Kick-off: robotic lawn mower

Our customer is a chain of garden stores with its own repair counters. It wants a battery robotic mower to sell under its own name to owners of small and middling gardens who won't mow by hand. It expects 30,000 a year. Counter staff must be able to change blades and battery with hand tools.

The mower works inside the chain's existing boundary wire and uses its existing charging station. The station gives 21 V at 3 A through two sprung fingers, 48 mm apart and 82 mm above the ground, which reach 30 mm in behind the mower's nose. Its shelter has an opening 420 mm wide and 270 mm high, and takes a mower up to 650 mm long.

Targets:
- Cut at least 160 mm wide. The owner sets the cutting height from 25 to 55 mm without tools.
- Run 3.5 hours on a charge, at 18 V and a mean draw of 25 W.
- Climb 20 degrees on grass.
- Weigh no more than 10 kg, so that one person can carry it to the counter.
- Live outdoors from spring to autumn, in sun and rain, and go home when it rains.

IEC 60335-2-107 applies. There must be a manual stop on top. The blades must stand within 2 s of a stop command or of the mower being lifted, and the mower must notice obstacles that it runs into.

Abuse loads: 200 N pushed back against the nose, 150 N from a hand on the stop control, and 2 N m on the height control at the end of its travel.

The factory cost should stay under 170 euros with the battery and without the station. Processes and suppliers are open.

## Design

**Twenty degrees of grass**

I size the drive at the mass limit. With a rolling resistance of 0.15, which I assume for grass, 10 kg needs 10 × 9.81 × (sin 20° + 0.15 cos 20°) = 47 N. Two driven wheels of 103 mm radius over their spikes then give 2.4 N m each. Four driven wheels would grip better but double the gearmotors. A steered axle adds a linkage and another actuator. The cost aim settles it: two rear wheels drive and steer by their difference in speed, and one wide caster carries the nose.

A 20 W brushless motor at 3,500 rpm through 100:1 at 65% gives 3.5 N m and 35 rpm, or 0.38 m/s. The driver's current limit allows 7 N m, so the gearbox must be bought for that peak. The shaft drives the wheel by two flats, 9 mm across. At 7 N m, the pressure on the hub peaks at 7,000 / (31 × 3.97² × 2/3) = 21 MPa, which glass-filled PP bears, as it breaks at about 70. A 6001 bearing in the flange and the bore in the gearbox's nose carry the shaft, with the wheel's middle 37 mm outside the bearing's.

The shelter allows 420 mm of width. Each motor and gearbox lies in line with its wheel and reaches 104 mm inward from its flange, which leaves 26 mm between them. The hub caps end 375 mm apart.

The battery is harder to place. Only about 10 mm is free between the gear cases and the blade guard, and the caster swings through the nose. The pack therefore sits behind the axle, where it unloads the caster uphill. I put a steel bar of 0.59 kg on the floor behind the caster's stem. At 20° it adds 5.8 N × (0.251 cos 20° − 0.120 sin 20°) = 1.1 N m about the wheels' contact line. It is dead weight, but the mass limit has room for it. The wheels also start on a ramp of 0.8 s.

**One shell that feels knocks and lifting**

Motor current alone would show a knock but not a lift, and a bumper strip covers only one side. I let the whole outer shell float over a sealed chassis on four posts. Each post is a coil spring of 2.5 mm wire, 23 mm across, with seven active coils: 70,000 × 2.5⁴ / (8 × 20.5³ × 7) = 5.7 N/mm. Magnets at nose and tail hang 11 mm over three-axis Hall sensors. I set the lift signal at 1.5 mm, which takes 4 × 5.7 × 1.5 = 34 N. The chassis weighs more than that, so lifting by the shell trips it. The caster's stem also drops 6 mm when the nose leaves the ground, and takes a third magnet from its sensor.

Stopping 8.2 kg from 0.38 m/s takes 0.6 J. Springs and brakes share it over 10 mm of travel, then two ribs in the shell's nose meet the chassis. At 200 N each rib bears about 100 / (1.95 × 9.5) = 5 MPa.

**Three blades and a knob**

A rigid bar passes every stone to the motor shaft. Three small blades on pivots fold back instead, and each is changed by one screw. They swing at 65 mm radius and cut a 180 mm circle at 2,900 rpm. Each pulls on its screw with 0.0026 kg × 304² × 0.0725 m = 17 N. The motor drives the disc directly and runs at 0.13 N m.

For the cutting height, a motorised lift costs an actuator and its driver, so the owner turns a knob. A helical ledge under it lifts the motor's carrier by 40 mm in 320°, in nine positions 5 mm apart. The carrier, about 1 kg, turns the knob back with 10 N × 45 mm / 2π = 0.07 N m. Acetal on this slope won't hold that by friction, so a ball detent must. Its spring gives 8 N, and with flanks of 28° it holds 8 × tan 28° × 22.5 mm = 0.096 N m. The carrier only rests on the ledge and can ride up over a bump, though by only 1 mm at the highest setting.

One rod guides the carrier and a second keeps it from turning. With the weight 52 mm from a 47 mm guide, it would lock from a friction of 47 / (2 × 52) = 0.45. PTFE bushes have about 0.1.

**Stopping**

The stop button is 82 mm wide, so a hand finds it. It swings on two arms behind it and presses a sealed switch. After 2.8 of the switch's 3 mm its front rim lands on the lid, which spares the switch. Pressed in the middle it takes about 9 N. The switch clears a hardware latch, so stopping doesn't depend on software. All drivers brake, three MOSFETs short the cutter's windings, and only the start key sets the latch again.

**Keeping the inside dry, and making it**

At 30,000 a year moulds pay for nearly every large piece. Shell and guard are PP, which takes knocks and is cheap. The shell lies in the sun too, so its PP must be a UV-stabilised grade, which the material list doesn't name yet. Cover, lid, knob and button are ASA for the sun. The tub is PP-GF30 for stiffness, and the dearer PA6-GF30 goes only where loads concentrate: drive flanges, motor carrier and blade disc. Shell, cover and lid suit straight-pull moulds, so their walls have draft and shut-off edges lean. The tub needs a slide on each side for the drive mounts, unscrewing cores for the spring seats, and bored caster seats. Blades, thrust washers, contacts and fork are stamped, and the cutter hub is turned.

A 5 mm sponge cord in a 3.5 mm groove seals the lid, squeezed by 30%. The lid's 14 screws pass slots that point at the cutter, because ASA and PP-GF30 swell differently. The carrier passes the floor through a rubber wiper, and a membrane vent evens the pressure.

I buy motors, bearings, battery, switch, guide rods, bushes and magnets. The main board lies over the battery bay, a board across the nose carries the coils for the boundary wire, and a third sits under the keys. The leads from the nose run in combs along the walls. Nose, panel, stop switch and wheel motors have plugs with different numbers of ways. The leads to lid and cutter are long enough to lift the lid with them plugged in.

Assembly starts with the tub: caster bearings, wiper, contacts, bar, drives, caster and boards. The lid is built up on the bench with its controls and the cutter's carrier, then lowered. Guard, disc and battery follow from below, then posts, shell and wheels. The battery comes out through a hatch with six screws.

**Against the brief**

- Size: met, about 560 × 375 × 235 mm over nose, hub caps and cover; the shelter takes 650 × 420 × 270 mm.
- Mass: met, 8.2 of 10 kg.
- Cut: met, 180 mm wide where 160 is asked, from 20 to 60 mm high where 25 to 55 is. At the lowest step the guard hangs 12 mm over the ground and will touch bumps.
- Run time: 18 V × 5 Ah / 25 W = 3.6 h. That is thin, and an aged pack will miss it. The station's 21 V also passes a diode, so the pack never quite fills. Its ten cells must go from 2.5 to 3 Ah, which gives 4.3 h in the same space. The cutter alone draws 43 W at its running torque, so the 25 W mean holds only for light daily cutting. To be tested.
- Slope: torque met, 2.4 of 3.5 N m. Grip on wet grass and load on the caster are to be tested.
- Station: met. The contacts stand 48 mm apart, 26 mm behind the nose where the fingers reach 30, and are open to the fingers at 82 mm height. Charging heat in a warm tub is to be tested.
- Boundary wire, rain sensing by two pins on the lid, and sealing: to be tested.
- Stop within 2 s: I estimate 0.5 s. That, lift and obstacle sensing, and the standard's probes at the guard's open front are to be tested.
- 150 N on the button: about 8 MPa in its arms from a hand in the middle and 11 MPa at the rear of its top. At a rear corner one arm takes about 105 N, or 23 MPa. ASA yields at about 45, so the arms are safe. The lid under its rim is to be tested.
- 200 N on the nose: the ribs hold, with 5 MPa where PP yields at about 30, but the push lands below them, so the nose wall is to be tested.
- 2 N m on the knob: its end stop bears 7 MPa. Bending of the knob's rib is to be tested.
- Service: met. Blades and battery need only a hex key and a screwdriver.
- Cost: not costed, so the 170 euros aren't shown. Quotes for moulded and bought parts and the assembly time must be added up before moulds are ordered. The hand knob, two drives, PP shell and straight-pull moulds serve it.

design.py (build123d, millimetres) builds the pieces and their assembly, and ends with product, the parts list, where each made piece names the folder of its shop programs. Its other words: bodies: what moves as one, the first standing still; joins: how the copies of a body hold; joints: a tree, each at 0 in the pose drawn; holds_by: the pair that keeps a setting, or hand, or load; lifted: off the floor for this move; stops: copies that meet at the end of a range; loops: pins that close a linkage; followers: pushed along until they touch; rolls: how it runs on the floor; springs: their two ends; cables: drawn only; order: each copy with the way it comes from, and how far; show: about six seconds of the product at work; along: threaded on before the wire is fixed; flexes: a piece that bends as the hinge; bends: pressed aside as the other moves; yearly: how many are made in a year; spec: the ratings, loads, sizes and flows of such a product; drives: what moves each axis. Part 1 of 3:

FILE: design.py
"""Robotic lawn mower: a sealed chassis on two spiked wheels and a caster, under a floating bumper shell."""
import functools
import math
from itertools import accumulate, pairwise

from build123d import *

# x runs forward from the rear axle, y to the left, z up from the lawn.

ADD, CUT, KEEP = Mode.ADD, Mode.SUBTRACT, Mode.INTERSECT
WALL, TUB_WALL, DRAFT = 3, 3.5, 1
SHUT_OFF = 3.5  # the lean of an edge along which the halves of a mould shut on each other
SIDES = (-1, 1)

# ---- Bumper shell. Each crease runs from tail to nose as (x, half width, z); BREAKS are the stations at which creases have a corner.
SHELL_CREASES = [
    [(-162, 116, 45), (-158, 131, 45), (-143, 138, 45), (-72, 144, 45), (-42, 146, 45), (0, 156, 45), (50, 169, 45), (95, 175, 45), (123, 176, 45),
     (150, 177, 45), (190, 178, 45), (238, 179, 45), (284, 179, 45), (320, 172, 45), (350, 151, 45), (375, 108, 45), (390, 54, 45)],  # hem, before it is trimmed
    [(-139, 105, 171), (-136, 117, 171), (-125, 123, 171), (-72, 130, 172), (-42, 133, 172), (0, 147, 150), (50, 161, 128), (95, 168, 114), (123, 169, 108),
     (150, 172, 104), (190, 174, 96), (238, 175, 87), (284, 175, 79), (318, 168, 76), (347, 148, 76), (372, 106, 75), (387, 53, 72)],  # ledge, outer edge
    [(-138, 103, 174), (-135, 114, 174), (-124, 120, 174), (-72, 127, 175), (-42, 130, 175), (0, 143, 153), (50, 156, 131), (95, 162, 117), (123, 162, 111),
     (150, 169, 106), (190, 171, 98), (238, 171, 90), (283, 170, 82), (315, 163, 79), (343, 144, 79), (367, 104, 78), (383, 52, 75)],  # ledge, inner edge
    [(-136, 102, 188), (-133, 113, 188), (-123, 118, 188), (-72, 126, 188), (-42, 129, 188), (0, 141, 180), (50, 153, 172), (95, 159, 166), (123, 158, 163),
     (150, 166, 161), (190, 168, 159), (238, 168, 156), (282, 166, 154), (310, 157, 152), (337, 134, 149), (361, 96, 145), (379, 52, 141)],  # belt
    [(-134, 101, 202), (-131, 111, 202), (-122, 116, 202), (-72, 125, 203), (-42, 128, 204), (0, 139, 205), (50, 151, 206), (95, 156, 206), (146, 150, 204),
     (164, 151, 200), (200, 154, 191), (244, 156, 180), (280, 154, 173), (305, 145, 169), (330, 124, 165), (354, 92, 161), (373, 52, 156)],  # shoulder
    [(-129, 99, 205), (-126, 108, 205), (-119, 113, 205), (-72, 122, 206), (-42, 125, 207), (0, 136, 208), (50, 148, 209), (95, 153, 209), (147, 146, 207),
     (165, 140, 205), (193, 126, 202), (223, 109, 199), (255, 92, 194), (280, 81, 190), (310, 70, 183), (338, 62, 175), (364, 50, 165)]]  # seat of the cover
SHELL_BREAKS = (0, 4, 8, 16)
# Fender sections: x, then y and z of the inner and the outer top edge.
FENDER = [(-44, 131, 233, 157, 225), (0, 134, 233, 159, 225), (25, 140, 232, 161, 224), (50, 148, 228, 163, 218), (75, 155, 219, 164, 207), (92, 154, 208, 161, 195), (108, 142, 194, 150, 183)]
FENDER_TAIL = [(-42, 140), (-39, 224), (-26, 238)]
FENDER_LEAN_IN, FENDER_LEAN_OUT, FENDER_FOOT, FENDER_LIP = 8, 6, 150, 209.5
WHEEL_WELL, WHEEL_WELL_Y = [(-64, 190), (-58, 195.5), (-35, 205), (-34, FENDER_LIP), (39, FENDER_LIP), (40, 206), (63, 197), (71, 190)], 128  # clears the paddles wherever the shell floats
ARCH_REAR = [(-116, 120), (-111, 139), (-102, 160), (-90, 176), (-76, 187), (-58, 194), (-38, 197)]
ARCH_FRONT = [(60, 203), (86, 185), (99, 170), (112, 144), (118.5, 117)]
HEM_FRONT = [(118.5, 108), (117.2, 86), (116, 72), (106, 57), (106, 54), (300, 59), (420, 62)]
HEM_REAR = [(-180, 114), (-152, 108), (-146, 98), (-138, 91), (-129, 88), (-117, 89)]
BUMPER_CREASES = [[(-158, 96, 60), (-147, 163, 60), (-106, 163, 60)], [(-156, 95, 118), (-144, 160, 119), (-108, 160, 119)], [(-146, 92, 127), (-136, 148, 129), (-112, 148, 129)]]
BUMPER_NOTCH, BUMPER_WEB_Y = (-128, 143, 109), 139
LOUVRES_Z, LOUVRE_HALF, TAIL_SEAM = (145, 151, 157, 163), 88, [(-135.1, 114.1, 174.5), (-130.8, 111.1, 203.5)]
NOSE_CREASES = [[(360, 50, 40), (398, 48, 40), (405, 40, 40)], [(360, 48, 95), (395, 46, 95), (402, 38, 95)], [(360, 45, 105), (388, 43, 105), (393, 37, 105)], [(360, 42, 134), (377, 41, 134), (382, 36, 134)]]
FLARE = [(100, 182, 76, 89), (119, 182, 76, 86), (168, 171, 77, 79)]  # x, half width, lower and upper edge of its sloping top
# The well round the controls: its lower lip, and a row beyond its upper edge under the cover.
WELL_CREASES = [[(-52, 48, 199), (10, 59, 199), (80, 62, 199), (160, 55, 199), (200, 47, 199), (215, 34, 199), (220, 14, 199)],
                [(-60, 66, 236), (10, 76, 237), (80, 79, 235), (167, 70, 229), (219, 59, 223), (239, 44, 220), (246, 19, 218)]]
COAMING_CREASES = [[(-46, 82, 190), (10, 90, 190), (80, 93, 190), (170, 84, 190), (226, 72, 186), (250, 52, 183), (258, 22, 182)],
                   [(-40, 72, 240), (10, 81, 240), (80, 84, 240), (168, 75, 236), (222, 64, 230), (244, 47, 228), (251, 20, 226)]]
COAMING_END, COAMING_END_Y = [[(-71, 12, 190), (-30, 12, 190)], [(-66, 6, 240), (-30, 6, 240)]], 71
WELL_GAP = [(-40, 190), (-37, 208), (46, 208), (50, 190)]  # beside the stop button the well drains into the wheel arches
GRIP_CREASES = [[(-131, 91, 201), (-73, 56, 201), (-42, 57, 201)], [(-114, 79, 216), (-74, 54, 216), (-67, 54, 216)]]  # the bar between the cover's arms

# ---- Top cover: upper edge of its side, and the ridge where the chamfer meets the crown.
COVER_EDGE = [(-120, 92, 217), (-119, 107, 217), (-109, 115, 217), (-72, 121, 217), (-40, 124, 218), (0, 128, 218), (25, 134, 218), (50, 142, 218), (75, 149, 217), (100, 153, 217), (130, 151, 216),
              (162, 142, 214), (193, 127, 211), (223, 110, 207), (280, 82, 198), (333, 65, 185), (368, 55, 171), (389, 49, 161), (398, 38, 157)]
COVER_RIDGE = [(-106, 80, 231), (-105, 87, 231), (-99, 91, 231), (-68, 96, 232), (-38, 100, 232), (0, 105, 232), (25, 111, 232), (50, 118, 231), (75, 123, 230), (100, 126, 228), (128, 124, 226),
               (157, 117, 224), (186, 105, 220), (216, 91, 216), (275, 66, 206), (329, 51, 192), (365, 43, 177), (385, 39, 168), (392, 32, 165)]
COVER_LEAN, COVER_GAP, TONGUE_Z = 3, 0.5, 137
CROWN = [(-135, 234, 4), (-50, 235, 4), (30, 235, 5), (110, 232, 7), (175, 226, 10), (235, 217, 16), (295, 204, 24), (350, 185, 28), (410, 156, 28)]  # x, height, fall at CROWN_HALF
CROWN_HALF = 170
WINDOW = [(-135, 98), (-72, 60), (10, 71), (80, 74), (165, 66), (215, 56), (233, 41), (239, 18)]
WINDOW_LEAN, WINDOW_LIP, ARM_WALL_X = 6, 6, -72
BADGE_X, BADGE_L, BADGE_W, BADGE_DEPTH = 306, 20, 84, 0.5

COVER_SCREWS = [(-85, 92), (40, 108), (170, 105), (290, 42)]
PAD_ABOVE, PAD_BELOW = 2, 4.5
FLOAT, FLOAT_BACK = 5, 10  # the shell gives so far forward or aside, and so far back: the wheels brake within it
MAGNET_X, MAGNET_Z, MAGNET_D, MAGNET_H, MAGNET_WALL = 330, 160, 10, 5, 2  # the shell's nose magnet, 11 above its sensor
MAGNET_BORE, MAGNET_ROOM = 9.8, 0.6  # both magnets are pressed into their seats; the cover's peg stands so far above the nose magnet
TAIL_X, TAIL_Z = -102, 147  # the tail magnet hangs from the grip in a notch of the lid, 11 above a sensor on the main board
BUFFER_Y = 22  # two ribs in the shell's nose pass a hard knock to the chassis
CONTACT_Y, CONTACT_SLOT, CONTACT_SLOT_Z = 24, 16, 90

# ---- Drive wheels; their z runs outward from the wheel's inner face.
AXLE_Z, WHEEL_Y, WHEEL_W = 103, 134, 48
TYRE_R, RIM_R, RIM_BORE_R, PADDLES, PADDLE_ROOT, PADDLE_TIP = 93, 88.6, 85.3, 24, 6.8, 3.6
RIDGE_R, RIDGE_W = 96, 3
WEB_Z, WEB, HUB_Z, HUB_D, WHEEL_RIBS = 34, 3, 6, 18, 10
SHAFT_D, SHAFT_FLATS, HUB_PLAY = 12, 9, 0.06
THRUST_D, THRUST_T, HUB_SQUEEZE = 20, 2, 0.1  # the hub lies between two steel washers; the outer one lands on the shaft once it has squeezed the hub so much
SPOKES, CAP_R, CAP_Z, CAP_WALL, CAP_FLOOR, CAP_COVE = 5, 84.4, 50.5, 2.2, 46.5, 0.8
NOSE_R, NOSE_Z, DOME_R, CAP_BOSS_R, CAP_BOSS_Z = 20, 53.5, 27, 15, 53.3  # the spokes rise toward their noses, which ride over the hub's dome
FORK_HOLLOW = ([(33.5, 2.6), (35.5, 4.6), (55, 9.3), (76, 14)], [(32, 3), (34.5, 5.6), (55, 10.5), (79, 22)])  # floor and upper edge of the hollow in each forked spoke: (radius, half width)
PETAL = ([(14, 8), (21, 6.5), (42, 11.5), (52, 14.5), (77, 12)], [(13, 12), (20, 9.8), (41, 16), (51, 18), (79, 13.2)])  # the same between two spokes
CATCH_Z, CATCH_W, CATCH, CATCH_PLAY, CAP_KEY_W = 41.5, 14, 0.5, 0.1, 16.3  # under each barb a key stands in the wheel's window, so the cap can't turn

# ---- Chassis: a tub and a lid, sealed at the rim
PLAN = [(-120, 72, 14), (-70, 72, 8), (-60, 108, 14), (215, 108, 60), (338, 72, 14), (352, 40, 14)]  # x, half width, corner radius
RIM_Z, RIM_W, RIM_H, TUB_DRAFT = 140, 7.4, 6, 1.5
CORD_D, CORD_OUT, GROOVE_W, GROOVE_H = 5, 2.1, 6.2, 3.5  # a sponge cord, squeezed by 30%, loads each screw with about 30 N
FLOOR_REAR, FLOOR_MIDDLE, FLOOR_FRONT, FRONT_STEP_X = 74, 88, 104, 234
TROUGH_FRONT = [(52, 130), (52, 75, 10), (28, 35, 30)]
LID_SCREWS = [(-130.4, 45), (-49, 118.4), (60, 118.4), (135, 118.4), (200, 118.4), (286, 98), (354.5, 60)]
LUG_D, LUG_H, LID_FLANGE, LID_SLOT = 9, 14, 3.5, (6.4, 4.6)  # the lid's slots point at the cutter: they centre it, and let it shrink and swell by 0.3% against the tub
LID_Z, LID_OUT, LID_DRAFT, LID_PROFILE = 194, 2.6, 4, [(-125, 168), (-40, 194), (195, 194), (310, 155), (358, 155)]
RIB, RIB_H = 2, 14
TUB_COVE, LID_COVE = 1.5, 1.2  # radii of the hollow corners outside; those inside have half the wall
TUB_RIBS_X, TUB_RIBS_Y, CRADLES_Y, LID_RIBS_X, LID_RIB_Y = (68, 86, 178, 196, 216), (25, 72), (30, 60, 90), (26, 122, 212, 244, 276), 84
COMBS_X, COMB_Y, COMB_Z = (86, 196), 87, 116  # combs that hold the leads along the walls
BAY_X, BAY_L, BAY_W, BAY_Z, BAY_WALL = -67, 73, 98, 120, 2.5
HATCH_SCREWS, HATCH_SIDE_SCREW, HATCH_L, HATCH_W, HATCH_R, BAY_R = [(-92, 59), (-42, 59)], 43.5, 100, 134, 8, 2.5
GASKET, GASKET_T, GASKET_W, GASKET_HOLE = 1.4, 2, 134, 7.6  # squeezed and free thickness
PAD_L, PAD_W, PAD_T, PAD_R = 60, 16, 6, 3
BATTERY_Z, BATTERY_H, BATTERY_L, CELL_PITCH, HATCH_RIB_PITCH = 76, 40, 70, 19, 22
RIBBON_L, RIBBON_W, RIBBON_T = 60, 16, 0.4
BAY_WINDOW = (58, 54)  # fingers reach the battery's plug through it
FLANGE_Y, FLANGE_T, FLANGE_SCREWS, SPIGOT_D, GEARBOX_D, GEARBOX_PCD = 117, 3, (33, 14), 50, 45, 40
WHEEL_SEAT, CASTER_SEAT, BORING_STOCK = (27.98, 8), (21.98, 7), 0.3  # bore and depth for a 6001 and a 608 bearing, and what the mould leaves a side
POSTS, SEAT_Z, SEAT_FOOT, SEAT_R, SEAT_HOLE, SEAT_RIBS = [(-98, 108), (272, 132)], 105, 79, 19, 15.2, [(-90, -15), (-131, -81)]
GUSSET_T, GUSSET_L, GUSSET_FOOT, GUSSET_RUN = 3, 52, 81, 23  # the gussets reach down the seats' cups; at the front their lower edge rises to the floor within this run
POST_SPRING_D, POST_WIRE, POST_SPRING_L, BOOT_CUFF_D, BOOT_R, BOOT_RIBS = 23, 2.5, 30, 28, 18.5, 6
BOOT_SEAT_D, POST_PIVOT_Z, POST_COLLAR, POST_LIFT = 29, 116, 6, 4
POST_THREAD_L = 5  # the end coils of a post's spring screw into collars of seat and tip, whose round thread is 0.6 deep and has the wire as its pitch
BOOT_GRIP_D, BOOT_LIP_D, BOOT_LIP = 27.4, 24, 1.5  # a boot's foot is stretched over its seat, and its head buttons over the tip's flange
WEIGHT_X, WEIGHT_BAR, WEIGHT_L, WEIGHT_PITCH, WEIGHT_HOLE = 251, (35, 25), 90, 50, 9  # a steel bar behind the caster keeps the nose down uphill
WEIGHT_MOUTH, WEIGHT_GRIP = 10.5, 0.6  # countersinks lead it onto two bosses, which end so far under its top that the washers clamp it to the floor
VENT, VENT_D, VENT_HOLE = (70, 95), 20, 12
BALL_D, BALL_Z, SOCKET_Z = 11, 150, 163

# ---- Cutter, drawn at its highest setting
CUTTER_X, BLADE_Z, LIFT = 132, 60, 40
BLADES, BLADE_L, BLADE_W, BLADE_T, BLADE_EYE, PIVOT_R, PIVOT_D = 3, 35, 18, 0.6, 10.4, 65, 6  # they cut a circle of 180
DISC_R, DISC_Z, HUB_PCD, CUTTER_HUB_D, CUTTER_SHAFT_D = 77, 70, 26, 36, 8
GUARD_R, GUARD_Z, GUARD_MOUTH = 98, 52, [(82, 52), (100, 75)]
CUP_Z, CUP_D, CUP_RIM, CUP_FLOOR, MOTOR_D, MOTOR_L, MOTOR_PCD = 83, 70, 139, 3, 60, 44, 50
ROD_Y, ROD_D, ROD_Z, MAST_Y, MAST_Z, WIPER_D = 52, 8, 91, 35.5, 195, 79
WIPER_LIP_D, WIPER_LIP_Z = 67.8, 87  # the free lip: it stays on the cup when that hangs off centre
ROD_PLAY, ROD_SLOT = 0.1, 1.6  # the rods stand in the lid; the tub has a round socket for the guiding one, and for the other a slot so much longer that points at it
GUIDE_L, STEADY_L, RIDE_UP = 47, 30, 1  # the guide would lock from a friction of 0.45; its bushes have 0.1
BUSH_D, BUSH_L, BUSH_FLANGE = 10, 9.5, (15, 1)
INSERT_D, INSERT_L, INSERT_HEAD, INSERT_MOUTH = 6.3, 8, (7.9, 1.1), (4.2, 1.4)  # a blade screw's shoulder tightens on the insert's head, metal to metal

# ---- Controls
DECK_Z, DECK = 199, [(31, 46, 8), (202, 46, 42)]
KNOB_X, KNOB_D, KNOB_Z, LOBES, LOBE_R, VALLEY_R, SCOOP_R, KNOB_TURN = 156, 70, 216, 5, 32, 22, 13, 320
SCALE_R, STEPS = 44, 9
CAM_R, LEDGE_R, LEDGE_T, LEDGE_Z, CAM_Z, JOURNAL_D, JOURNAL_FLATS, FOLLOWER_D = 15.5, 23, 3, 185, 193, 11, 8, 5
SEAL_LEAD, SEAL_LEAD_L = 20, 1.2  # angle and length of the lead-ins that the knob's O-ring passes
DETENT_R, DETENT_BALL, DETENT_DEPTH, STOP_RIB, KNOB_PLAY = 22.5, 5, 0.9, 2.8, 0.3
FILM_X, FILM_L, FILM_W, FILM_T, FILM_R, KEY_X, KEY_YS, LAMP_X, LAMP_YS = 79, 64, 82, 0.15, 4, 61, (-27, -9, 9, 27), 90, (-18, -6, 6, 18)
KEY_H, KEY_HOLE, KEY_GAP = 9.5, 15, 0.2  # a 6 x 6 tactile switch with a long stem; with the film it takes about 4 N
BUTTON_CREASES = [[(-31, 34, 198.5), (-25, 41, 198.5), (23, 41, 198.5), (29, 34, 198.5)], [(-30, 33, 203), (-24, 40, 203), (22, 40, 203), (28, 33, 203)],
                  [(-23, 25, 219), (-19, 30, 219), (15, 30, 217), (20, 25, 217)], [(-19, 22, 225), (-16, 25, 225), (5, 25, 225), (8, 22, 225)]]
# The button swings on two arms behind it, whose toes stand in channels of the lid and stop it at the top
HINGE_X, HINGE_PIN, HINGE_EYE, ARM_Y, ARM_W, ARM_ROOT, TOE_X, TOE_Z = -42.5, (3, 12), 3.8, 16, 4.4, 9, -40, 184
SWITCH_X, PLUNGER_Z, PLUNGER_GAP, PLUNGER_TRAVEL, SPRING_TOP = 5, 208, 0.4, 3, 214
RAIN_PIN = (-36.5, 5.5)  # one drop bridges the two heads

# ---- Caster
CASTER_X, TRAIL, CASTER_R, CASTER_W = 299, 22, 43, 44
FORK_T, FORK_GAP, FORK_Z, FORK_BEND, STEM_HOLE, AXLE_HOLE = 3, 48, 91, 3, 8.4, 8.4
TOWER_Z, TOWER_TOP, CASTER_DROP = 101, 126, 6  # lifted off the lawn, the stem slides down through its bearings and takes its magnet from the nose board
STEM_MAGNET = (6.1, 12, 3)  # bore, diameter and height
CASTER_SPAN, CASTER_WHEEL_SEAT = 22, 21.8  # between the wheel's two bearings, and their moulded seats, which yield to them

# ---- Boards: centre, length, width, underside and screws
BOARD_T, BOARD_R, BOARD_HOLE = 1.6, 3, 3.2
MAIN_AT, MAIN_SIZE, MAIN_SCREWS = (-62, 0, 134), (100, 124), [(-33, 40), (27, 40)]
NOSE_AT, NOSE_SIZE, NOSE_SCREWS = (316, 0, 147), (48, 104), [(0, 47)]
PANEL_AT, PANEL_SIZE, PANEL_SCREWS = (FILM_X, 0, DECK_Z - FILM_T - KEY_GAP - KEY_H - BOARD_T), (72, 76), [(-31, 17), (29, 31)]
CONTACT_X, CONTACT_PEG_X, CONTACT_FACE_X, CONTACT_Z, CONTACT_W, CONTACT_T, CONTACT_HOLE, CONTACT_PEG_HOLE = 334, 344, 377, 74, 12, 1, 4.3, 3.3
# Sockets: kind, place on the board and turn. Kinds: ways, pitch, width and height of the JST XH and VH series. The leads of nose, panel, stop switch and wheel motors differ in their ways, so none fits another's socket.
HEADERS = {"XH2": (2, 2.5, 5.8, 7), "XH4": (4, 2.5, 5.8, 7), "XH7": (7, 2.5, 5.8, 7), "XH8": (8, 2.5, 5.8, 7), "XH9": (9, 2.5, 5.8, 7), "VH3": (3, 3.96, 8.5, 10), "VH8": (8, 3.96, 8.5, 10)}
MAIN_SOCKETS = {"battery": ("VH3", 22, 0, 90), "charger": ("VH3", -27, 54, 0), "cutter": ("VH8", -2, 54, 180), "right motor": ("XH8", 44, -18, 90), "left motor": ("XH8", 44, 24, 90),
                "nose": ("XH7", 21.75, -55, 0), "panel": ("XH9", -1.75, -55, 0), "stop": ("XH4", -25, -55, 0)}
BATTERY_SOCKET_BACK = 3.5  # the battery's socket lies under the board, this far behind its pins
NOSE_SOCKET, PANEL_SOCKETS = ("XH7", -9, -30, 0), {"main": ("XH9", 22, 0, 90), "rain": ("XH2", -31, 0, 90)}
# Pilot holes of the thread-forming screws
PILOT = {2.9: 2.3, 3.5: 2.8, 4.2: 3.3}


# ---------------------------------------------------------------- features that many pieces share
def tan(degrees):
    return math.tan(math.radians(degrees))


def polar(radius, degrees, x=0, y=0):
    return (x + radius * math.cos(math.radians(degrees)), y + radius * math.sin(math.radians(degrees)))


def both(spots):
    """Each spot and its mirror image across the mower's middle plane."""
    return [(s[0], side * s[1], *s[2:]) for s in spots for side in SIDES]


def around(half):
    """A closed outline from its left half, which runs from tail to nose."""
    return [(p[0], -p[1], *p[2:]) for p in half] + half[::-1]


def stations(row):
    return [0, *accumulate((Vector(b) - Vector(a)).length for a, b in pairwise(row))]


def crease(row, breaks, steps, side):
    """The smooth runs of one crease, on one side."""
    points = [Vector(x, side * y, z) for x, y, z in row]
    return [Edge.make_spline(points[a:b + 1], parameters=steps[a:b + 1]) if b - a > 1 else Edge.make_line(points[a], points[b]) for a, b in pairwise(breaks)]


def sunk(rows, depth, roof=True):
    """The same creases, depth inside the facets that meet at each point."""
    grid = [[Vector(r[0][0], 0, r[0][2]), *map(Vector, r), Vector(r[-1][0], 0, r[-1][2])] for r in rows]
    if roof:
        grid.append([Vector(p.X, -1, p.Z) for p in grid[-1]])
    out = []
    for i in range(len(rows)):
        out.append([])
        for j in range(1, len(grid[0]) - 1):
            p = grid[i][j]
            normals = [(grid[i][j + a] - p).cross(grid[i + b][j] - p) * (a * b) for a in SIDES for b in SIDES if 0 <= i + b < len(grid)]
            normals = [n.normalized() for n in normals if n.length > 1e-6]
            move = Vector()
            for _ in range(12):
                move += sum((n * (depth - n.dot(move)) for n in normals), Vector()) / len(normals)
            out[-1].append(tuple(p + move))
    return out


def hull(rows, breaks=None, depth=0, roof=True):
    """A symmetric faceted body, ruled from crease to crease. depth: so far inside its sides and roof."""
    breaks, steps = breaks or (0, len(rows[0]) - 1), stations(rows[-1])
    rows = sunk(rows, depth, roof) if depth else rows
    sides = [[crease(row, breaks, steps, side) for side in SIDES] for row in rows]
    rings = [[*right, *left, *(Edge.make_line((x, -y, z), (x, y, z)) for x, y, z in (row[0], row[-1]))] for row, (right, left) in zip(rows, sides)]
    pairs = [pair for low, high in pairwise(rings) for pair in zip(low, high)] + [*zip(*sides[0]), *zip(*sides[-1])]
    return Solid(Shell([Face.make_surface_from_curves(a, b) for a, b in pairs])).fix()


def outline(points):
    """A face with straight sides through (x, y) or (x, y, corner radius)."""
    with BuildSketch(mode=Mode.PRIVATE) as sketch:
        Polygon(*[p[:2] for p in points], align=None)
        for radius in {p[2] for p in points if len(p) > 2 and p[2]}:
            fillet([v for v in sketch.vertices() if any(len(p) > 2 and p[2] == radius and math.dist(p[:2], (v.X, v.Y)) < 1e-6 for p in points)], radius)
    return sketch.sketch.face()


def across(face, y0, y1):
    """A side view (x, z), drawn through the mower from y0 to y1."""
    return Solid.extrude(Plane.XZ.offset(-y0) * face, (0, y1 - y0, 0))


def side_view(*runs):
    """A face from runs of points: a list is joined by straight lines, a tuple by a smooth curve."""
    edges = []
    for run, following in zip(runs, (*runs[1:], runs[0])):
        edges += [Edge.make_spline([Vector(p) for p in run])] if isinstance(run, tuple) else [Edge.make_line(a, b) for a, b in pairwise(run)]
        edges.append(Edge.make_line(run[-1], following[0]))
    return Face(Wire(edges))


def mirrored(solid):
    return [solid, solid.mirror(Plane.XZ)]


def grown(points, by):
    """An outline (anticlockwise), moved outward by so much."""
    out = []
    for before, p, after in zip([points[-1], *points], points, [*points[1:], points[0]]):
        a, b = (Vector(p[:2]) - Vector(before[:2])).normalized(), (Vector(after[:2]) - Vector(p[:2])).normalized()
        move = Vector(a.Y + b.Y, -a.X - b.X) * (by / (1 + a.dot(b)))
        out.append((p[0] + move.X, p[1] + move.Y, *(max(r + math.copysign(1, a.cross(b).Z) * by, 0.5) for r in p[2:])))
    return out


def oblong(x, y, length, width, radius):
    return [(x + a * length / 2, y + b * width / 2, radius) for a, b in ((-1, -1), (1, -1), (1, 1), (-1, 1))]


def hexagon(flats):
    return [polar(flats / math.sqrt(3), 60 * k) for k in range(6)]


def prism(shape, z0, z1, draft=DRAFT):
    """An outline or face at z0, drawn to z1 and narrowing on the way."""
    face = Pos(0, 0, z0) * (outline(shape) if isinstance(shape, list) else shape)
    face = face if face.normal_at().Z * (z1 - z0) > 0 else -face
    return Solid.extrude_taper(face, (0, 0, z1 - z0), draft) if draft else Solid.extrude(face, (0, 0, z1 - z0))


def turned(profile, degrees=360):
    """A profile of (radius, z) or (radius, z, corner radius), turned about z."""
    return Solid.revolve(Plane.XZ * outline(profile), degrees, Axis.Z)


def peg(d, z0, z1, draft=DRAFT, bore=0):
    """A round boss or core pin that is d across at its free end z1 and widens toward its root z0."""
    high = abs(z1 - z0)
    return turned([(max(bore / 2 - high * tan(0.6), 0), z0), (d / 2 + high * tan(draft), z0), (d / 2, z1), (bore / 2, z1)])


def boss(screw, z0, z1):
    """A boss for a thread-forming screw that enters at z1, cored to its root."""
    lean = math.copysign(1, z1 - z0)
    mouth, taper = PILOT[screw] / 2 + 0.05, abs(z1 - z0) * tan(0.55)
    return turned([(mouth - taper, z0), (screw + 1.4 * taper, z0), (screw, z1), (mouth + 0.4, z1), (mouth, z1 - lean * 0.6)])


def rib(a, b, thick, z0, z1, draft=0.6):
    """A rib from a to b, thick at its root z0."""
    side = (Vector(b) - Vector(a)).normalized().cross(Vector(0, 0, 1)) * (thick / 2)
    return prism([tuple(p)[:2] for p in (Vector(a) + side, Vector(b) + side, Vector(b) - side, Vector(a) - side)], z0, z1, draft)


def drawn_out(solid, by):
    """A turned body whose halves are drawn so far apart along y, as a slot or its boss."""
    if not by:
        return solid
    near, far = solid.split(Plane.XZ, Keep.BOTH)
    cut = Pos(0, -by / 2) * near.faces().sort_by(Axis.Y)[-1]
    return Solid.extrude(cut, (0, by, 0)).fuse(Pos(0, -by / 2) * near, Pos(0, by / 2) * far)


def flatted(d, flats, z0, z1):
    """A round with two flats."""
    return peg(d, z0, z1, 0) & prism(oblong(0, 0, 2 * d, flats, 0), z0, z1, 0)


def sharp_edges(solid, hollow, least=30):
    """The edges at which two faces meet at more than so many degrees: the hollow ones, or those that stand out."""
    normals = {}
    for face in solid.faces():
        for edge in face.edges():
            normals.setdefault(edge, []).append(face.normal_at(edge @ 0.5))
    return [edge for edge, n in normals.items() if n[0].get_angle(n[-1]) > least and solid.is_inside(edge @ 0.5 + (n[0] - n[-1]).normalized() * 0.05) == hollow]


def coved(body, radius, but=lambda middle: False):
    """A body whose hollow corners are rounded, but for those that are told by their middle."""
    body = body.solid()
    return body.fillet(radius, [edge for edge in sharp_edges(body, True) if not but(edge.center())])


def eased(room, radius, low=-math.inf, high=math.inf):
    """A room whose edges between two heights are rounded, so that the walls round it meet in a radius."""
    room = room.solid()
    return room.fillet(radius, [edge for edge in sharp_edges(room, False) if low < edge.center().Z < high])


def at(spots, solid):
    return [Pos(*spot) * solid for spot in spots]


def ring_of(count, solid, start=0):
    return [Rot(0, 0, start + 360 * k / count) * solid for k in range(count)]


# ---------------------------------------------------------------- bumper shell and top cover
@functools.cache
def crown(depth=0):
    """All that lies under the cover's crown, or under a face depth below it."""
    sections = []
    for k, (x, z, fall) in enumerate(CROWN):
        before, after = CROWN[max(k - 1, 0)], CROWN[min(k + 1, len(CROWN) - 1)]
        z -= depth * math.hypot(1, (after[1] - before[1]) / (after[0] - before[0]))
        corners = [(x, CROWN_HALF, z - fall), (x, CROWN_HALF, 100), (x, -CROWN_HALF, 100), (x, -CROWN_HALF, z - fall)]
        sections.append(Wire([Edge.make_three_point_arc(corners[3], (x, 0, z), corners[0]), *(Edge.make_line(a, b) for a, b in pairwise(corners))]))
    return Solid.make_loft(sections)


def fender(depth):
    sections = []
    for x, y0, z0, y1, z1 in FENDER:
        sink = depth * (1.1 + max(x - 40, 0) / 130)
        y0, y1, z0, z1 = y0 + depth - 0.4 * depth * (x > 60), y1 - depth, z0 - sink - 0.3 * depth, z1 - sink + 0.3 * depth
        sections.append(Wire.make_polygon([(x, y0 - (z0 - FENDER_FOOT) * tan(FENDER_LEAN_IN), FENDER_FOOT), (x, y0, z0), (x, y1, z1), (x, y1 + (z1 - FENDER_FOOT) * tan(FENDER_LEAN_OUT), FENDER_FOOT)]))
    tail = [(x + depth * (1 + (z > 230) / 2), z - depth * (200 < z < 230) / 3) for x, z in FENDER_TAIL]
    return (Solid.make_loft(sections) & across(side_view(tail + [(120, 238), (120, 140)]), 100, 200)).solid()


def flare(depth):
    """The foot of the skirt swells toward the wheel."""
    return Solid.make_loft([Wire.make_polygon([(x, 150, 44), (x, y + 1 - depth, 44), (x, y - 1 - depth, low - depth / 2), (x, y - 15 - depth, high + 8 - depth), (x, 150, high + 8 - depth)]) for x, y, low, high in FLARE], ruled=True)


@functools.cache
def shell_body(depth=0):
    """The shell as one closed body, or what lies depth inside it."""
    with BuildPart() as body:
        add(hull(SHELL_CREASES, SHELL_BREAKS, depth))
        add(mirrored(fender(depth)))
        add(hull(BUMPER_CREASES, (0, 1, 2), depth))
        add(hull(NOSE_CREASES, (0, 1, 2), depth))
        add(mirrored(flare(depth)))
        add(hull(GRIP_CREASES, (0, 1, 2), depth))
        add(hull(COAMING_CREASES, depth=depth).fuse(*at(both([(0, COAMING_END_Y)]), hull(COAMING_END, depth=depth, roof=False))) & crown(WINDOW_LIP + 0.7 + depth))
    return body.part.solid()


def shell_openings():
    """Wheel arches, hem, the notches in the rear bumper and those for the dock's contacts."""
    arch = side_view([(-180, 30)] + HEM_REAR, tuple(ARCH_REAR), [(-37, ARCH_FRONT[0][1])], tuple(ARCH_FRONT), HEM_FRONT + [(420, 30)])
    hem = side_view([(-180, 30)] + HEM_REAR + [(-114, 190), (100, 160), (100, 50)], HEM_FRONT[4:] + [(420, 30)])
    lip = side_view([(-46, 190), (-46, FENDER_LIP), (44, FENDER_LIP), (62, 201), (62, 190)])
    clear_of_roof = prism([(-50, 133), (0, 138), (50, 153), (70, 158), (70, 200), (-50, 200)], 189, 215, 1.5)
    x, y, z = BUMPER_NOTCH
    notch = side_view([(-170, 60), (-170, z), (x, z), (x + 3, 60)])
    slots = [Pos(0, side * CONTACT_Y) * prism(oblong(400, 0, 24, CONTACT_SLOT, 0), 50, CONTACT_SLOT_Z, 2) for side in SIDES]
    return [across(hem, -105, 105), *slots, *mirrored(across(arch, 100, 200)), *mirrored((across(lip, 100, 200) & clear_of_roof).solid()), *mirrored(across(notch, y, 200)),
            *mirrored(across(side_view(WHEEL_WELL), WHEEL_WELL_Y, 200))]


def well(wall=0):
    """The well round the controls: right through the roof, or with its wall."""
    if wall:
        return hull(WELL_CREASES, depth=-wall, roof=False)
    low, high = WELL_CREASES
    return hull([[tuple(Vector(a) + (Vector(a) - Vector(b)) * 0.15) for a, b in zip(low, high)], high])


def well_gaps():
    return mirrored(across(side_view(WELL_GAP), 40, 72))


def seat_z(x):
    """Height of the shell's roof under the cover."""
    (x0, _, z0), (x1, _, z1) = next(pair for pair in pairwise(SHELL_CREASES[-1]) if pair[1][0] > x)
    return round(z0 + (z1 - z0) * (x - x0) / (x1 - x0))


COVER_PADS = [(x, y, seat_z(x)) for x, y in both(COVER_SCREWS)]


def magnet_well(wall=0):
    """The magnet drops in from above and is pressed down into its seat; should it work loose, a peg of the cover keeps it there."""
    r, seat, mouth = MAGNET_D / 2 + 0.1, MAGNET_Z + MAGNET_H, MAGNET_Z + 24
    if wall:
        return Pos(MAGNET_X, 0) * peg(2 * (r + wall), mouth, MAGNET_Z - wall)
    return Pos(MAGNET_X, 0) * turned([(0, MAGNET_Z), (MAGNET_BORE / 2, MAGNET_Z), (MAGNET_BORE / 2, seat - 0.6), (r + 0.1, seat), (r + (mouth - MAGNET_Z) * tan(DRAFT), mouth), (0, mouth)])


def louvre(z):
    """A step across the tail, which runs out into its slope."""
    (x0, _, z0), (x1, _, z1) = SHELL_CREASES[0][0], SHELL_CREASES[1][0]
    x = x0 + (x1 - x0) * (z - z0) / (z1 - z0)
    return prism(oblong(x, 0, 2, 2 * LOUVRE_HALF, 0), z - 6.5, z) - across(side_view([(x - 0.8, z - 7), (x + 0.5, z + 1), (x + 2, z + 1), (x + 2, z - 7)]), -100, 100)


def tail_seam():
    foot, top = map(Vector, TAIL_SEAM)
    return Solid.extrude(Plane(foot, x_dir=(top - foot).cross(Vector(1, 1, 0)), z_dir=top - foot) * outline([(0.7, 0), (0, 1.2), (-0.7, 0), (0, -1.2)]), top - foot)


def tail_post():
    """A tube that hangs from the grip, with the tail magnet pressed into its mouth; it also limits the tail's travel aside. A lost magnet reads as a lift."""
    r, seat, root = MAGNET_D / 2, TAIL_Z + MAGNET_H, GRIP_CREASES[1][0][2] - WALL / 2
    taper = (root - seat) * tan(0.55)
    return Pos(TAIL_X, 0) * turned([(r + 0.4, TAIL_Z), (r + MAGNET_WALL, TAIL_Z), (r + MAGNET_WALL + taper + 0.05, root), (r - 0.5 - taper, root), (r - 0.5, seat), (MAGNET_BORE / 2, seat), (MAGNET_BORE / 2, TAIL_Z + 0.6)])


def make_shell():
    webs = mirrored(rib((-152, BUMPER_WEB_Y), (-110, BUMPER_WEB_Y), 2.8, 130, 80)) + mirrored(rib((PLAN[-1][0] + RIM_W + FLOAT_BACK - 0.25, BUFFER_Y), (390, BUFFER_Y), 2.6, 170, RIM_Z - 8))
    with BuildPart() as shell:
        add(shell_body())
        add(shell_body(WALL).cut(well(WALL), magnet_well(MAGNET_WALL), *webs), mode=CUT)
        add([well(), magnet_well(), Pos(MAGNET_X, 0) * peg(3, MAGNET_Z - MAGNET_WALL, MAGNET_Z, 0)], mode=CUT)
        add(shell_openings() + well_gaps() + mirrored(tail_seam()), mode=CUT)
        add([post & shell_body(WALL / 2) for post in at(both(POSTS), boss(4.2, 215, SOCKET_Z))])
        add([tail_post(), *(louvre(z) for z in LOUVRES_Z)])
        add(at(COVER_PADS, turned([(0, -PAD_BELOW), (5, -PAD_BELOW), (5.2, -1.5), (5, PAD_ABOVE), (0, PAD_ABOVE)])))
        add(at(COVER_PADS, peg(3.9, -8, 8, 0)), mode=CUT)
    return shell.part


@functools.cache
def cover_body(depth=0):
    """The cover as one closed body, or what lies depth inside it."""
    wall = [[(x, y, 200) for x, y, _ in COVER_EDGE], [(x, y, 201) for x, y, _ in COVER_EDGE]]
    outward = [Vector(a) - Vector(b) for a, b in zip(wall[0], sunk(wall, 1, roof=False)[0])]
    foot = [tuple(Vector(p) + (way * tan(COVER_LEAN) - Vector(0, 0, 1)) * 40) for p, way in zip(COVER_EDGE, outward)]
    beyond = [tuple(Vector(b) + (Vector(b) - Vector(a)) * 0.4) for a, b in zip(COVER_EDGE, COVER_RIDGE)]
    return (hull([foot, COVER_EDGE, beyond], depth=depth, roof=False) & crown(depth)).solid()


def under_cover():
    """All that lies below the cover's hem: the shell's roof and nose, with a gap."""
    seat = [(x, 0, z + COVER_GAP) for x, _, z in SHELL_CREASES[-1]]
    (x1, _, z1), (x2, _, z2) = SHELL_CREASES[-2][-1], SHELL_CREASES[-3][-1]
    rest = [seat[-1], (x1 + 1, 0, z1 + COVER_GAP), (x2 + 1, 0, z2), (x2 + 5, 0, TONGUE_Z), (420, 0, TONGUE_Z), (420, 0, 90), (-140, 0, 90), (-140, 0, seat[0][2]), seat[0]]
    edges = crease(seat, SHELL_BREAKS, stations(SHELL_CREASES[-1]), 1) + [Edge.make_line(a, b) for a, b in pairwise(rest)]
    return Solid.extrude(Pos(0, -180, 0) * Face(Wire(edges)), (0, 360, 0))


def window(depth=0):
    rows = [[(x + (z - 228) * tan(WINDOW_LEAN) * (x > 200), y + (z - 228) * tan(WINDOW_LEAN), z) for x, y in WINDOW] for z in (190, 245)]
    return hull(rows, (0, 1, len(WINDOW) - 1), depth, roof=False)


def make_cover():
    arm_walls = prism(around([(-140, 120), (ARM_WALL_X, 120)]), 250, 190, SHUT_OFF) & window(-WALL)
    room = cover_body(WALL).cut(arm_walls, window(-WALL) - crown(WINDOW_LIP)).solid()
    # the long corners inside: along each side wall, the window's lip and the arms' inner walls
    corners = [edge for edge in sharp_edges(room, False, 45) if edge.bounding_box().size.X > 10 * WALL and edge.center().Z > COVER_EDGE[0][2] - 2 * WALL]
    with BuildPart() as cover:
        add(cover_body())
        add(room.fillet(WALL / 2, corners).cut(*at(COVER_PADS, boss(3.5, 35, PAD_ABOVE))), mode=CUT)
        add([window(), under_cover()], mode=CUT)
        add(prism(oblong(BADGE_X, 0, BADGE_L, BADGE_W, 4), 210, 185) - crown(BADGE_DEPTH), mode=CUT)  # seat of the name plate
        add(Pos(MAGNET_X, 0) * peg(9, 200, MAGNET_Z + MAGNET_H + MAGNET_ROOM, 0.7, 5.6) & crown(WALL / 2))
    return cover.part


# ---------------------------------------------------------------- drive wheels
RIM_OUTSIDE = [(RIM_R - 0.4, 0), (RIM_R, WEB_Z + 1), (RIM_R - 0.2, WHEEL_W + 1)]


def catch_windows(top):
    """The steel that forms the underside of the hub cap's catches passes through the web."""
    return ring_of(SPOKES, (turned([(80, WEB_Z - 1), (RIM_BORE_R + 0.3, WEB_Z - 1), (RIM_BORE_R + 0.15, top), (80.4, top)]) & prism(oblong(82, 0, 20, CATCH_W + 3, 0), WEB_Z - 1, top, 3)).solid())


def make_wheel():
    top, face = WHEEL_W + 1, WEB_Z + WEB
    catch = turned([(CAP_R + 0.3, CATCH_Z + CATCH_PLAY), (RIM_R - 2, CATCH_Z + CATCH_PLAY), (RIM_R - 2, top - 1.5), (RIM_BORE_R + 0.3, top - 1.5), (CAP_R + 0.3, CATCH_Z + 1.5)]) & prism(oblong(82, 0, 20, CATCH_W, 0), CATCH_Z, top, 3)
    with BuildPart() as wheel:
        add(turned([(0, HUB_Z), (HUB_D / 2, HUB_Z), (HUB_D / 2 + 0.3, WEB_Z, 1.5), (RIM_BORE_R + 0.4, WEB_Z, 1), (RIM_BORE_R + 0.9, 0), *RIM_OUTSIDE, (RIM_BORE_R + 0.2, top), (RIM_BORE_R, face, 0.7), (0, face)]))
        add(ring_of(WHEEL_RIBS, rib((HUB_D / 2 - 1, 0), (RIM_R - 1.5, 0), 2, WEB_Z + 1, WEB_Z - 18), 180 / WHEEL_RIBS))
        add(turned([(47, WEB_Z), (47.2, WEB_Z - 12), (48.8, WEB_Z - 12), (49, WEB_Z)]))
        add(ring_of(SPOKES, catch))
        add(catch_windows(CATCH_Z + CATCH_PLAY), mode=CUT)
        add(flatted(SHAFT_D + HUB_PLAY, SHAFT_FLATS + HUB_PLAY, 0, top), mode=CUT)
    return wheel.part


def make_thrust_washer():
    """It lies on the shoulders beside the shaft's flats and spreads their push over the hub's face."""
    with BuildPart() as washer:
        add(peg(THRUST_D, 0, THRUST_T, 0))
        add(flatted(SHAFT_D + 0.2, SHAFT_FLATS + 0.1, 0, THRUST_T), mode=CUT)
    return washer.part


def make_tread():
    """Two staggered rows of paddles and a ridge between them, on a band that is moulded over the wheel's rim."""
    middle, (inner, waist, outer) = WHEEL_W / 2, RIM_OUTSIDE
    edge = waist[0] + (outer[0] - waist[0]) * (WHEEL_W - waist[1]) / (outer[1] - waist[1])
    paddle = around([(TYRE_R - 2, PADDLE_ROOT), (TYRE_R + 1.2, PADDLE_ROOT / 2, 3), (AXLE_Z, PADDLE_TIP / 2, 1.2)])
    ends = [Solid.make_loft([(Pos(0, 0, z) * outline(shape)).outer_wire() for shape, z in ((paddle, middle), (grown(paddle, -0.3), side))], ruled=True) for side in (WHEEL_W, 0)]
    ridge = [(TYRE_R, middle - RIDGE_W / 2 - 0.2), (RIDGE_R - 0.2, middle - RIDGE_W / 2), (RIDGE_R, middle), (RIDGE_R - 0.2, middle + RIDGE_W / 2), (TYRE_R, middle + RIDGE_W / 2 + 0.2)]
    with BuildPart() as tread:
        add(turned([inner, (TYRE_R - 0.4, 0), *ridge, (TYRE_R - 0.4, WHEEL_W), (edge, WHEEL_W), waist]))
        add(ring_of(PADDLES, ends[0]))
        add(ring_of(PADDLES, ends[1], 180 / PADDLES))
    return tread.part


def cap_hollow(floor, edge, depth):
    """A hollow of the hub cap, lofted from its floor through its upper edge on the spokes' sloping face."""
    top, slope = NOSE_Z + 1, (NOSE_Z - CAP_Z) / (CAP_R - 3 - NOSE_R)
    reach = [(top - CAP_FLOOR) / (NOSE_Z - slope * (r - NOSE_R) - CAP_FLOOR) for r, _ in edge]
    above = [(a[0] + (b[0] - a[0]) * k, a[1] + (b[1] - a[1]) * k) for a, b, k in zip(floor, edge, reach)]
    hollow = Solid.make_loft([Wire.make_polygon([(*p, z - depth) for p in grown(around(half), 0.7 * depth)]) for half, z in ((floor, CAP_FLOOR), (above, top))], ruled=True)
    return hollow if depth else eased(hollow, CAP_COVE, high=CAP_FLOOR + 0.1)


def cap_body(depth=0):
    """The hub cap as one closed body, or what lies depth inside it."""
    top, foot, floor, brow = CAP_Z - depth, WEB_Z + WEB - bool(depth), CAP_FLOOR - depth, CAP_BOSS_Z - 1 - depth
    with BuildPart() as body:
        add(turned([(0, foot), (CAP_R + 0.15 - depth * 0.9, foot), (CAP_R - depth * 0.9, top - 2), (CAP_R - 3 - depth / 3, top), (NOSE_R + depth, NOSE_Z - depth), (NOSE_R - 2.5 + depth, floor + 1), (0, floor + 1)]))
        for hollow in ring_of(SPOKES, cap_hollow(*FORK_HOLLOW, depth)) + ring_of(SPOKES, cap_hollow(*PETAL, depth), 180 / SPOKES):
            add(hollow, mode=CUT)
        add(turned([(0, floor - 1), (DOME_R + 0.8 - depth * 0.7, floor - 1), (DOME_R - 3 - depth * 0.7, top - 0.3), (CAP_BOSS_R, brow - 0.7), (CAP_BOSS_R - 4, brow), (0, brow)]))
    return body.part

def make_hub_cap():
    foot = WEB_Z + WEB
    barb = turned([(CAP_R - 1, foot), (CAP_R + 0.35 + CATCH, foot), (CAP_R + 0.3 + CATCH, CATCH_Z), (CAP_R - 1, CATCH_Z)]) & prism(oblong(82, 0, 20, CATCH_W, 0), foot, CATCH_Z, 3)
    key = turned([(CAP_R - 1.6, WEB_Z), (CAP_R - 0.5, WEB_Z), (CAP_R + 0.1, foot), (CAP_R - 1.7, foot)]) & prism(oblong(82, 0, 20, CAP_KEY_W, 0), foot, WEB_Z, 3)
    with BuildPart() as cap:
        add(cap_body())
        fillet([edge for edge in sharp_edges(cap.part.solid(), True, 45) if math.hypot(edge.center().X, edge.center().Y) < DOME_R + 1 and edge.center().Z > CAP_FLOOR + 1], CAP_COVE)  # the roots of the spokes' noses
        add(cap_body(CAP_WALL), mode=CUT)
        add(turned([(CAP_BOSS_R - 4.5, CAP_BOSS_Z - 1.9), (CAP_BOSS_R - 4.5, CAP_BOSS_Z - 1.2), (CAP_BOSS_R - 2.5, CAP_BOSS_Z), (CAP_BOSS_R - 0.6, CAP_BOSS_Z, 0.5), (CAP_BOSS_R + 0.2, CAP_BOSS_Z - 1.9)]))
        add(ring_of(SPOKES, barb) + ring_of(SPOKES, key))
    return cap.part


# ---------------------------------------------------------------- drive units; their z runs outward from the flange's seat
FLANGE_HOLES = [(a * FLANGE_SCREWS[0], b * FLANGE_SCREWS[1]) for a in SIDES for b in SIDES]
GEARBOX_HOLES = [polar(GEARBOX_PCD / 2, 45 + 90 * k) for k in range(4)]
SHAFT_SHOULDER, SHAFT_NECK, SHAFT_THREAD, DRIVE_L = WHEEL_Y + HUB_Z - THRUST_T - FLANGE_Y, WHEEL_Y + WEB_Z + WEB - HUB_SQUEEZE - FLANGE_Y, 12.5, 104


def make_drive_flange(stock=0):
    r, (x, y), seat, deep = SPIGOT_D / 2, FLANGE_SCREWS, WHEEL_SEAT[0] / 2, WHEEL_SEAT[1]
    with BuildPart() as flange:
        add(prism([(x + 6, -y - 5, 5), (x + 6, y + 5, 5), (0, 33, 28), (-x - 6, y + 5, 5), (-x - 6, -y - 5, 5), (0, -33, 28)], 0, FLANGE_T))
        add(turned([(GEARBOX_D / 2 + 0.1, 0), (GEARBOX_D / 2 + 0.2, -6), (r - 0.6, -6), (r - 0.06, -5), (r, 0)]))
        add(turned([(0, 0), (16.7, 0), (16.5, 10.5, 1), (13.7, 10.5), (13.6, 14), (0, 14)]))
        add(turned([(0, 0), (seat + 0.4, 0), (seat - stock, 0.4 + stock), (seat - 1.3 * stock, deep), (11, deep), (11, 13.6), (11.4, 14), (0, 14)]), mode=CUT)  # seats of a 6001 bearing and a 12 x 22 x 5 lip seal
        add(at(FLANGE_HOLES, peg(4.6, 0, FLANGE_T, 0)) + at(GEARBOX_HOLES, peg(3.4, 0, FLANGE_T, 0)), mode=CUT)
    return flange.part


def make_gearmotor():
    """A 42 brushless motor with Hall sensors behind a three-stage planetary gearbox."""
    r = GEARBOX_D / 2
    with BuildPart() as case:
        add(turned([(0, 0), (r - 0.5, 0), (r, -0.5), (r, -44), (20, -44), (20, -51), (21, -51), (21, 5 - DRIVE_L), (19.5, 5 - DRIVE_L), (19.5, -DRIVE_L, 1.5), (0, -DRIVE_L)]))
        add(turned([(0, 0), (10, 0), (10, -0.5), (SHAFT_D / 2 + 0.03, -0.5), (SHAFT_D / 2 + 0.03, -12), (16, -12), (16, -18), (0, -18)]), mode=CUT)
        add(at(GEARBOX_HOLES, peg(3, 0, -8, 0)), mode=CUT)
    return case.part


def make_drive_shaft():
    """The gearbox's planet carrier with its shaft: two flats and an M8 end."""
    end = SHAFT_NECK + SHAFT_THREAD
    with BuildPart() as shaft:
        add(turned([(0, -17.9), (15.5, -17.9), (15.5, -12.1), (SHAFT_D / 2, -12.1), (SHAFT_D / 2, SHAFT_SHOULDER), (0, SHAFT_SHOULDER)]))
        add(flatted(SHAFT_D, SHAFT_FLATS, SHAFT_SHOULDER, SHAFT_NECK))
        add(turned([(0, SHAFT_NECK), (4, SHAFT_NECK), (4, end - 0.7), (3.3, end), (0, end)]))
    return shaft.part


def make_lip_seal():
    with BuildPart() as seal:
        add(turned([(9.5, 0), (11.15, 0), (11.15, 5), (7, 5), (SHAFT_D / 2 - 0.2, 2), (SHAFT_D / 2 - 0.2, 1), (7, 1), (8, 3.8), (9.5, 3.8)]))
    return seal.part


# ---------------------------------------------------------------- chassis
def outward(side, y=0):
    """The frame on the axle whose z points out to that side and whose y points up."""
    return Pos(0, side * y, AXLE_Z) * Rot(0, 0, 90 + 90 * side) * Rot(90, 0, 0)


def plan(by=0):
    return grown(around(PLAN), by)


LUGS = both(LID_SCREWS)
HATCH_SPOTS = both(HATCH_SCREWS) + [(BAY_X + side * HATCH_SIDE_SCREW, 0) for side in SIDES]
RODS = both([(CUTTER_X, ROD_Y)])
WEIGHT_SPOTS, WEIGHT_Z = both([(WEIGHT_X, WEIGHT_PITCH / 2)]), FLOOR_FRONT + TUB_WALL
WEIGHT_TOP = WEIGHT_Z + WEIGHT_BAR[1]
MAIN_SPOTS, NOSE_SPOTS, PANEL_SPOTS = ([(centre[0] + x, y) for x, y in both(screws)] for centre, screws in ((MAIN_AT, MAIN_SCREWS), (NOSE_AT, NOSE_SCREWS), (PANEL_AT, PANEL_SCREWS)))


def bay(by=0):
    return prism(oblong(BAY_X, 0, BAY_L + 2 * by, BAY_W + 2 * by, BAY_R + by), FLOOR_REAR - 1, BAY_Z + by, 0.7)


@functools.cache
def tub_body(depth=0):
    """The tub as one closed body, or what lies depth inside it: deepest under battery and motors, highest over the caster."""
    trough = around(TROUGH_FRONT[::-1])
    with BuildPart() as body:
        add(prism(plan(-depth), RIM_Z, FLOOR_REAR + depth, TUB_DRAFT))
        add(prism(grown([*trough[:3], (400, -130), (400, 130), *trough[3:]], depth), FLOOR_REAR - 1, FLOOR_MIDDLE + depth, 3), mode=CUT)
        add(prism(grown(around([(FRONT_STEP_X, 130), (400, 130)]), depth), FLOOR_MIDDLE - 1, FLOOR_FRONT + depth, 3), mode=CUT)
        add(bay(min(depth, BAY_WALL)), mode=CUT)
    return body.part


def post_clearance():
    return turned([(0, SEAT_Z), (SEAT_R, SEAT_Z), (SEAT_R + 7, RIM_Z - RIM_H), (SEAT_R + 7.5, RIM_Z + 1), (0, RIM_Z + 1)])


def post_seats():
    """Outriggers for the shell's posts: a cup with a collar for spring and boot, tied to the wall by two gussets."""
    cuff, coil, top = BOOT_SEAT_D / 2, POST_SPRING_D / 2, SEAT_Z + POST_COLLAR
    seat = turned([(SEAT_HOLE / 2, SEAT_Z), (SEAT_HOLE / 2 + 0.7, SEAT_Z - WALL), (SEAT_R - 3, SEAT_Z - WALL), (SEAT_R - 2.6, SEAT_FOOT), (SEAT_R - 0.4, SEAT_FOOT), (SEAT_R, SEAT_Z), (cuff + 0.06, SEAT_Z), (cuff, top - 0.8), (cuff - 0.8, top),
                   (coil + 0.5, top), (coil, SEAT_Z + POST_THREAD_L), (coil, SEAT_Z)])
    out = []
    under_floor = turned([(SEAT_R + 1, GUSSET_FOOT), (GUSSET_L + 1, GUSSET_FOOT), (GUSSET_L + 1, FLOOR_FRONT), (SEAT_R + GUSSET_RUN, FLOOR_FRONT)])
    for (x, y), angles, rooms in zip(POSTS, SEAT_RIBS, ([post_clearance()], [post_clearance(), under_floor])):
        spare = [*(Pos(x, y) * room for room in rooms), prism(plan(-TUB_WALL / 2), RIM_Z, FLOOR_REAR, TUB_DRAFT)]
        gussets = [rib(polar(SEAT_R - 2, a, x, y), polar(GUSSET_L, a, x, y), GUSSET_T, RIM_Z, GUSSET_FOOT).cut(*spare).solids()[0] for a in angles]
        out += [copy for solid in (Pos(x, y) * seat, *gussets) for copy in mirrored(solid)]
    return out


def tub_ribs():
    """A grid on the floor round the cutter, which runs up the walls, and cradles under the drive motors."""
    middle, half = FLOOR_MIDDLE + TUB_WALL, PLAN[2][1]
    top, motor = middle + RIB_H, outward(1) * peg(GEARBOX_D + 0.8, -half, half, 0)
    ribs = [rib((x, -half), (x, half), RIB, middle - 1, top) for x in TUB_RIBS_X]
    for side in SIDES:
        ribs += [rib((x, side * (half - 10)), (x, side * half), RIB, middle - 1, RIM_Z - RIM_H) for x in TUB_RIBS_X]
        ribs += [rib((x, side * (COMB_Y - 7)), (x, side * half), RIB, middle - 1, COMB_Z + 9) - prism(oblong(x, side * COMB_Y, 8, 4.4, 0), COMB_Z + 10, COMB_Z, 2) for x in COMBS_X]
        inner, outer = (side * y for y in TUB_RIBS_Y)
        ribs += [rib((a, y), (b, y), RIB, middle - 1, top - 1) for a, b, y in ((TUB_RIBS_X[0], FRONT_STEP_X, outer), (TUB_RIBS_X[2], FRONT_STEP_X, inner), (*TUB_RIBS_X[:2], inner))]
        ribs += [rib((-26, side * y), (26, side * y), RIB, FLOOR_REAR + 1, FLOOR_MIDDLE + 2) - motor for y in CRADLES_Y]
    return ribs


def make_tub(stock=0):
    floor, middle, front = FLOOR_REAR + TUB_WALL, FLOOR_MIDDLE + TUB_WALL, FLOOR_FRONT + TUB_WALL
    seat, low, high = CASTER_SEAT[0] / 2, TOWER_Z + CASTER_SEAT[1], TOWER_TOP - CASTER_SEAT[1] - 0.5
    mount, r, rest = FLANGE_Y - PLAN[2][1] + 2.5, SPIGOT_D / 2 + 0.1, CUP_RIM - 3 - LIFT
    socket = turned([(0, ROD_Z - 0.5), ((ROD_D + ROD_PLAY) / 2, ROD_Z - 0.5), ((ROD_D + ROD_PLAY) / 2, rest - 1), (ROD_D / 2 + 0.9, rest), (0, rest)])
    with BuildPart() as tub:
        add(coved(tub_body().fuse(prism(plan(RIM_W), RIM_Z, RIM_Z - RIM_H)), TUB_COVE))
        add(at(LUGS, peg(LUG_D, RIM_Z, RIM_Z - LUG_H)))
        add(post_seats())
        for side in SIDES:  # mounts of the drive flanges
            add([outward(side, FLANGE_Y) * s for s in (peg(SPIGOT_D + 5.4, -mount - 1, 0), *at(FLANGE_HOLES, peg(8.6, -mount - 1, 0)))])
        add(eased(tub_body(TUB_WALL), TUB_WALL / 2, high=RIM_Z - 1).cut(*tub_ribs()), mode=CUT)
        add(prism(plan(CORD_OUT + GROOVE_W / 2), RIM_Z, RIM_Z - GROOVE_H) - prism(plan(CORD_OUT - GROOVE_W / 2), RIM_Z - GROOVE_H, RIM_Z), mode=CUT)
        add(at(LUGS, peg(PILOT[4.2], RIM_Z, RIM_Z - LUG_H + 2, 0)), mode=CUT)
        bore = turned([(0, 0), (r + 1.15, 0), (r + 1.1, -1.9), (r + 0.05, -1.9), (r, -6.5), (GEARBOX_D / 2 + 0.6, -6.5), (GEARBOX_D / 2 + 0.4, -16), (0, -16)])
        add([outward(side, FLANGE_Y) * s for side in SIDES for s in (bore, *at(FLANGE_HOLES, peg(PILOT[4.2], 0, -11, 0)))], mode=CUT)
        # bosses of the boards, the hatch, the nose weight, the guide rods and the contacts
        add(at(MAIN_SPOTS, boss(2.9, BAY_Z + 1, MAIN_AT[2])) + at(NOSE_SPOTS, peg(8, front - 1, NOSE_AT[2])) + at(HATCH_SPOTS, peg(7.4, floor - 1, floor + 9)))
        add(rib((BAY_X - HATCH_SIDE_SCREW - 6, 0), (BAY_X - HATCH_SIDE_SCREW, 0), 4.4, floor - 1, floor + 9))
        add(at(NOSE_SPOTS, peg(PILOT[2.9], NOSE_AT[2], NOSE_AT[2] - 9.5, 0)) + at(NOSE_SPOTS, peg(3.4, FLOOR_FRONT, NOSE_AT[2] - 12)), mode=CUT)
        add(at(WEIGHT_SPOTS, peg(7.4, front - 1, WEIGHT_TOP - WEIGHT_GRIP)))
        add(at(WEIGHT_SPOTS, peg(PILOT[3.5], WEIGHT_TOP, WEIGHT_TOP - 13, 0)) + at(WEIGHT_SPOTS, peg(3.4, FLOOR_FRONT, WEIGHT_TOP - 15.5)), mode=CUT)
        for spot, slot in zip(RODS, (ROD_SLOT, 0)):
            add(Pos(*spot) * drawn_out(peg(13.8, middle - 1, rest), slot))
            add(Pos(*spot) * drawn_out(socket, slot), mode=CUT)
        add(at(both([(CONTACT_X, CONTACT_Y)]), peg(11.6, front - 1, front + 2.6) - prism(hexagon(7.15), front + 2.6, front, 0.6)))  # pockets of the contacts' nuts
        add(at(both([(CONTACT_PEG_X, CONTACT_Y)]), peg(3, FLOOR_FRONT + 1, FLOOR_FRONT - 2)))
        add(at(HATCH_SPOTS, peg(PILOT[3.5], FLOOR_REAR, floor + 7, 0)) + at(both([(CONTACT_X, CONTACT_Y)]), turned([(0, FLOOR_FRONT), (3.8, FLOOR_FRONT), (3.8, FLOOR_FRONT + 1.15), (2.15, FLOOR_FRONT + 1.15), (2.15, front), (0, front)])), mode=CUT)
        add(prism(oblong(BAY_X, 0, *BAY_WINDOW, 6), BAY_Z, BAY_Z + BAY_WALL, 0), mode=CUT)
        # the cutter's opening, and the caster's tower for two 608 bearings
        add(Pos(CUTTER_X, 0) * peg(WIPER_D, FLOOR_MIDDLE, middle), mode=CUT)
        add(Pos(CASTER_X, 0) * turned([(0, TOWER_Z), (13.6, TOWER_Z), (13.7, FLOOR_FRONT + 1), (13.4, TOWER_TOP), (0, TOWER_TOP)]))
        add([Pos(CASTER_X, 0) * Rot(0, 0, a) * across(side_view([(12, front - 1), (12, TOWER_TOP - 8), (13.5, TOWER_TOP - 8), (28, front), (28, front - 1)]), -2, 2) & rib(polar(11, a, CASTER_X), polar(30, a, CASTER_X), 2.2, front - 2, TOWER_TOP) for a in (90, 180, 270)])
        add(Pos(CASTER_X, 0) * turned([(0, TOWER_Z), (seat + 0.4, TOWER_Z), (seat - stock, TOWER_Z + 0.4 + stock), (seat - 1.3 * stock, low), (9.7, low),
                                       (9.9, high), (seat - 1.3 * stock, high), (seat - stock, TOWER_TOP - 0.4 - stock), (seat + 0.4, TOWER_TOP), (0, TOWER_TOP)]), mode=CUT)
    return tub.part
